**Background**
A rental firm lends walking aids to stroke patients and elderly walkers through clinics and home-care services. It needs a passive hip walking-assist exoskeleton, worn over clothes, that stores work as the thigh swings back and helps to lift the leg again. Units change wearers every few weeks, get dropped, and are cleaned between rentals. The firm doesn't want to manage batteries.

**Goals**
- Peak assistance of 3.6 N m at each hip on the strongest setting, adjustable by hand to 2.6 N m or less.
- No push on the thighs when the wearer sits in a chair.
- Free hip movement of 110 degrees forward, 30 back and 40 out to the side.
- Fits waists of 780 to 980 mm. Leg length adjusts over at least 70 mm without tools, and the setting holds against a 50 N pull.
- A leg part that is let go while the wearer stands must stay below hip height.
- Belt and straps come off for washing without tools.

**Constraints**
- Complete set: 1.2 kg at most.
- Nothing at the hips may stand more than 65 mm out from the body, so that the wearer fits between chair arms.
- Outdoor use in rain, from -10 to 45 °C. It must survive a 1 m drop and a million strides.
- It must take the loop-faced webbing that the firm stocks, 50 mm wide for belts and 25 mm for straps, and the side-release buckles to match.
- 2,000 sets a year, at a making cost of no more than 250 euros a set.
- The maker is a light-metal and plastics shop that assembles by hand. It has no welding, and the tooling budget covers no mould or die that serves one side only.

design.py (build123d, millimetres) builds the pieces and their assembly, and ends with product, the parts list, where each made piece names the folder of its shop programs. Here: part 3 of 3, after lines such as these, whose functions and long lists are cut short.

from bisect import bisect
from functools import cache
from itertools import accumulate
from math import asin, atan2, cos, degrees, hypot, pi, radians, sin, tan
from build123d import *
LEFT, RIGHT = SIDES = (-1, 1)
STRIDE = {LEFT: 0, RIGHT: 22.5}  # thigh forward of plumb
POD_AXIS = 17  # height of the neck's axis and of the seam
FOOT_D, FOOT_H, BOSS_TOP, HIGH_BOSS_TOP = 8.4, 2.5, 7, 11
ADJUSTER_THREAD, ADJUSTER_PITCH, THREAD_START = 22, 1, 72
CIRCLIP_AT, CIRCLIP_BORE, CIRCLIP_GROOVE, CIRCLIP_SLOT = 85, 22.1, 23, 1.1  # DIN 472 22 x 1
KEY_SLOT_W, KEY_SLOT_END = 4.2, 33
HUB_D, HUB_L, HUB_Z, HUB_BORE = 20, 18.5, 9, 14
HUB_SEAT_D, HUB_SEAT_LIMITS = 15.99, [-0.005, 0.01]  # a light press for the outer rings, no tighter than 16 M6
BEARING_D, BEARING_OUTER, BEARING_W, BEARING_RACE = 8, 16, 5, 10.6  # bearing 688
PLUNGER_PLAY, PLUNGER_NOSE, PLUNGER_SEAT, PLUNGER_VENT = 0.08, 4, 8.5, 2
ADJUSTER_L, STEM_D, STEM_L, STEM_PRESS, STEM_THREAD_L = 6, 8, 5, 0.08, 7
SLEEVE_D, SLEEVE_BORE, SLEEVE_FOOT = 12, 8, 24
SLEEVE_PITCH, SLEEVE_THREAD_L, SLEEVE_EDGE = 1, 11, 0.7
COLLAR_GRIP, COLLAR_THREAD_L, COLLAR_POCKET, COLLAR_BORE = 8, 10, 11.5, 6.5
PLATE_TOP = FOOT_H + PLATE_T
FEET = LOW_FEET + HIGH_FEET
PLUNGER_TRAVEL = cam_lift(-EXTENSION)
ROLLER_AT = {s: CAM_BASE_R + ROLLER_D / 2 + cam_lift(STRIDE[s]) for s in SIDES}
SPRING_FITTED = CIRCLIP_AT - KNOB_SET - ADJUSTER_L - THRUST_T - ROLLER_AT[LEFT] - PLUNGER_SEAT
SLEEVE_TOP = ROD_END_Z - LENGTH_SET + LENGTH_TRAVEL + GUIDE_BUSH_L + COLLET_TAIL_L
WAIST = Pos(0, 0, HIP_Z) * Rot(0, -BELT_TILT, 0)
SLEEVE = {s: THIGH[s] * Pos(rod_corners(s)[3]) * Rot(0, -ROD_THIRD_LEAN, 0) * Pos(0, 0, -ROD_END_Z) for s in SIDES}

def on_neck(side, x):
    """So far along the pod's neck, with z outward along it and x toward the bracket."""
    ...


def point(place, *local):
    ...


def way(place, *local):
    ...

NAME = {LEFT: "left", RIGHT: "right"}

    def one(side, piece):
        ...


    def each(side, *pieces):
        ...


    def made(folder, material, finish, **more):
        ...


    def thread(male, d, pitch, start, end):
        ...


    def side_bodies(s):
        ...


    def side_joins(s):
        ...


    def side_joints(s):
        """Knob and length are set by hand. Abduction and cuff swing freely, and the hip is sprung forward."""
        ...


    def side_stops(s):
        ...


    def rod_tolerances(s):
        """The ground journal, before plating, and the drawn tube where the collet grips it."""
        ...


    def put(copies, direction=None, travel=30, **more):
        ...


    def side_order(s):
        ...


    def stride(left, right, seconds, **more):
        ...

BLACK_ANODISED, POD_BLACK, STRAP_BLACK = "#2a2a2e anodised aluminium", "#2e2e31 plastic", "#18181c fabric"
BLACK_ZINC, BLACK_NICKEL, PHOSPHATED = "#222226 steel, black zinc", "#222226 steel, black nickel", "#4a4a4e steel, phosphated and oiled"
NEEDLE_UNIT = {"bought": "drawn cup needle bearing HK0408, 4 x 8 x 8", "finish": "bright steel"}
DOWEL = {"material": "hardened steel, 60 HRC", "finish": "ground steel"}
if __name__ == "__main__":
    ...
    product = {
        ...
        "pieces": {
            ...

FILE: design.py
            "Front clip screw": {"bought": "ISO7380 M4x8", "finish": BLACK_ZINC},
            "Rear clip screw": {"bought": "ISO7380 M4x8", "finish": "stainless steel"},
            "Hip cushion": made("hip_cushion", "foam", STRAP_BLACK),
            "Pod screw": {"bought": "ISO7380 M4x8", "finish": BLACK_ZINC},
            "Pod base": made("pod_base", "PC-ABS", POD_BLACK),
            "Base ring": {"bought": "ORING 16x2"},
            "Pod cover": made("pod_cover", "PC-ABS", POD_BLACK),
            **{f"{NAME[s].title()} brush": {"bought": f"self-adhesive flexible strip brush 13 x 1, nylon bristles 0.08, cut to 158 for the {NAME[s]} pod", "material": "PA6",
                                            "finish": "black plastic", "grams": 1.2, "flexible": True} for s in SIDES},
            "Cover insert": {"bought": "INSERT M3x4"},
            "Cover screw": {"bought": "ISO7045 M3x6"},
            "Housing": made("housing", "aluminium A380", "aluminium", threads=[
                thread(False, ADJUSTER_THREAD, ADJUSTER_PITCH, (CIRCLIP_AT, 0, POD_AXIS), (THREAD_START, 0, POD_AXIS))]),
            "Pivot shaft": made("pivot_shaft", "alloy steel 42CrMo4", "zinc steel"),
            "Bumper": made("bumper", "TPU", "black rubber"),
            "Bearing inner ring": {"bought": "BEARING 688"},
            "Bearing outer ring": {"bought": "BEARING 688"},
            "Bearing spacer": made("bearing_spacer", "free-cutting steel 11SMnPb30", "zinc steel"),
            "Shaft washer": {"bought": "ISO7089 M5"},
            "Shaft screw": {"bought": "ISO7380 M5x8"},
            "Hub": made("hub", "aluminium 6061-T6", "aluminium"),
            "Cam": made("cam", "case-hardening steel 16MnCr5", PHOSPHATED),
            "Arm": made("arm", "aluminium 7075-T6", BLACK_ANODISED),
            "Arm screw": {"bought": "ISO7380 M4x8"},
            "Plunger": made("plunger", "phosphor bronze", "bronze"),
            "Roller": made("roller", "bearing steel 100Cr6", PHOSPHATED),
            "Needle cup": {**NEEDLE_UNIT, "material": "case-hardened sheet steel", "grams": 0.88},
            "Needle cage": {**NEEDLE_UNIT, "material": "bearing steel 100Cr6 needles in a steel cage", "grams": 0.72},
            "Roller pin": {"bought": "hardened dowel pin 4 h6 x 20, steel, DIN 6325", **DOWEL, "grams": 1.97},
            "Spring": made("spring", "spring steel", "zinc steel"),
            "Thrust washer": {"bought": "shim ring 13 x 19 x 0.5, steel, DIN 988", "material": "steel", "finish": "steel", "grams": 0.6},
            "Adjuster": made("adjuster", "aluminium 6061-T6", BLACK_ANODISED, threads=[
                thread(True, ADJUSTER_THREAD, ADJUSTER_PITCH, (0, 0, 0), (0, 0, -ADJUSTER_L))]),
            "Circlip": {"bought": "bore circlip DIN 472 22 x 1, groove 23 x 1.1", "material": "spring steel", "finish": "blackened spring steel", "grams": 1.012},
            "Knob": made("knob", "PC-ABS", "#3a3a3e plastic"),
            "Knob screw": {"bought": "ISO7380 M4x8"},
            "Knob cap": made("knob_cap", "PC", "#3a3a3e plastic"),
            "Rod socket": made("rod_socket", "aluminium 6061-T6", BLACK_ANODISED),
            "Socket screw": {"bought": "ISO7380 M4x10", "finish": BLACK_ZINC},
            "Rod bush": {"bought": "wrapped composite bush 6 x 8 x 6", "material": "mild steel strip with sintered bronze and PTFE lining",
                         "finish": "tin-plated steel", "grams": 0.99},
            "Rod stop": made("rod_stop", "aluminium 7075-T6", BLACK_ANODISED),
            "Left rod": made("left_rod", "alloy steel 42CrMo4", BLACK_NICKEL),

            "Right rod": made("right_rod", "alloy steel 42CrMo4", BLACK_NICKEL),
            "Rod pin": {"bought": "hardened dowel pin 3 m6 x 10, steel, ISO 8734", **DOWEL, "grams": 0.55},
            "Guide bush": made("guide_bush", "brass C360", "brass"),
            "Bush screw": {"bought": "ISO7380 M4x8"},
            "Sleeve": made("sleeve", "aluminium 6061-T6", BLACK_ANODISED, threads=[
                thread(True, SLEEVE_D, SLEEVE_PITCH, (0, 0, SLEEVE_TOP), (0, 0, SLEEVE_TOP - SLEEVE_THREAD_L))]),
            "Collet": made("collet", "TPU", "black plastic", flexible=True),
            "Collar": made("collar", "aluminium 6061-T6", BLACK_ANODISED, threads=[thread(False, SLEEVE_D, SLEEVE_PITCH, (0, 0, 0), (0, 0, COLLAR_THREAD_L))]),
            "Cuff pin": {"bought": "hardened dowel pin 4 m6 x 20, stainless steel C1, ISO 8734", "material": "stainless steel 420",
                         "finish": "blackened stainless steel", "grams": 1.97},
            "Cuff plate": made("cuff_plate", "PA6-GF30", "#26262a plastic"),
            "Cuff stud": made("cuff_stud", "stainless steel 304", "stainless steel", set=True),
            "Strap hook": made("strap_hook", "acetal (POM)", "black plastic"),
            "Thigh strap": made("thigh_strap", "fabric", "#1c1e26 fabric"),
            "Strap tape": made("strap_tape", "fabric", STRAP_BLACK),
            "Tab patch": made("tab_patch", "fabric", "#22242c fabric"),
            "Thigh pad": made("thigh_pad", "foam", STRAP_BLACK),
            "Strap slider": {"bought": "tri-glide slider 25 mm, acetal, black", "material": "pom", "finish": "black plastic", "grams": 1.6}},
        "bodies": {"waist": ["Waist pad-1"], **side_bodies(LEFT), **side_bodies(RIGHT)},
        "joins": [["Belt band-1", "Waist pad-1", "glue"], ["Belt webbing-1", "Belt band-1", "sew"],  # across the back only, so that the clips can be set to the hips
                  *[["Belt webbing-1", half, "linked"] for half in ("Buckle socket-1", "Buckle plug-1")],  # a loop round each bar, closed by the hook tape
                  *side_joins(LEFT), *side_joins(RIGHT)],
        "joints": side_joints(LEFT) + side_joints(RIGHT),
        "stops": side_stops(LEFT) + side_stops(RIGHT),
        "couples": [{"follows": f"{NAME[s]} roller", "drive": f"{NAME[s]} hip", "between": each(s, "Roller", "Cam"), "friction": True}
                    for s in SIDES],
        "followers": [{"joint": f"{NAME[s]} plunger", "between": each(s, "Roller", "Cam"), "toward": -1} for s in SIDES],
        "bends": [each(s, "Brush", "Arm") for s in SIDES],
        "springs": [{"copy": one(s, "Spring"), "from": [f"{NAME[s]} plunger", point(on_neck(s, ROLLER_AT[s] + PLUNGER_SEAT))],
                     "to": [f"{NAME[s]} knob", point(on_neck(s, ROLLER_AT[s] + PLUNGER_SEAT + SPRING_FITTED))]} for s in SIDES],
        "order": [
            *side_order(LEFT), *side_order(RIGHT),
            put("Waist pad-1"), put("Belt band-1", way(WAIST, 0, 0, 1), 80),  # pad and band are laminated flat
            *[put(f"@{NAME[s]} unit", way(WAIST, 0, 0, 1), 100) for s in SIDES],
            {"group": "webbing", "steps": [put("Belt webbing-1"), put(["Belt tape-1", "Belt tape-2"], way(WAIST, 0, 0, 1), 60)]},  # sewn while it lies flat
            put(["Buckle socket-1", "Buckle plug-1"], way(WAIST, -1, 0, 0), 20), put("@webbing", in_place="threaded")],  # through the buckle, and tucked into the open eyes
        "show": [
            {"move": {"left knob": 900, "left collar": 180, "right collar": 180}, "seconds": 0.6},
            {"move": {"left length": -40, "right length": -40}, "seconds": 0.6},
            {"move": {"left collar": 0, "right collar": 0}, "seconds": 0.3},
            stride(-25, 35, 0.7, left_cuff=5, right_cuff=-10),
            stride(35, -25, 1, left_cuff=-15, right_cuff=10),
            stride(-25, 35, 1, left_cuff=5, right_cuff=-10),
            stride(75, 0, 1.1, left_cuff=-10, right_cuff=0),
            stride(5, 0, 0.8, left_abduction=40, right_abduction=15),
            stride(STRIDE[LEFT], STRIDE[RIGHT], 0.6, left_abduction=0, right_abduction=0, left_cuff=0)],
        "tolerances": {"Housing": {"datums": [[FEET[0][0] + FOOT_D / 2 - 1, FEET[0][1], 0], [0, 0, PLATE_TOP], [KEY_SLOT_END + 10, 0, POD_AXIS]]},
                       "Hub": {"features": [{"at": [HUB_SEAT_D / 2, 0, z], "size": HUB_SEAT_LIMITS} for z in (BEARING_W / 2, HUB_L - BEARING_W / 2)]},
                       **{f"{NAME[s].title()} rod": rod_tolerances(s) for s in SIDES}},
        "stands": False,
        "mounted": ["Waist pad-1"],  # worn round the waist
        "spec": {"grams": 1200, "use": "worn, outdoor", "celsius": [-10, 45], "drop_mm": 1000,
                 "work": [{"drive": f"{NAME[s]} hip", "by": "foot", "out": f"{NAME[s]} plunger", "travel": PLUNGER_TRAVEL} for s in SIDES],
                 "loads": [*[{"joint": f"{NAME[s]} hip", "newton_metres": 3.6} for s in SIDES],  # peak assistance
                           *[{"on": one(s, "Cuff plate"), "newtons": 50, "way": way(SLEEVE[s], 0, 0, -1)} for s in SIDES]]}}  # pull on the length lock
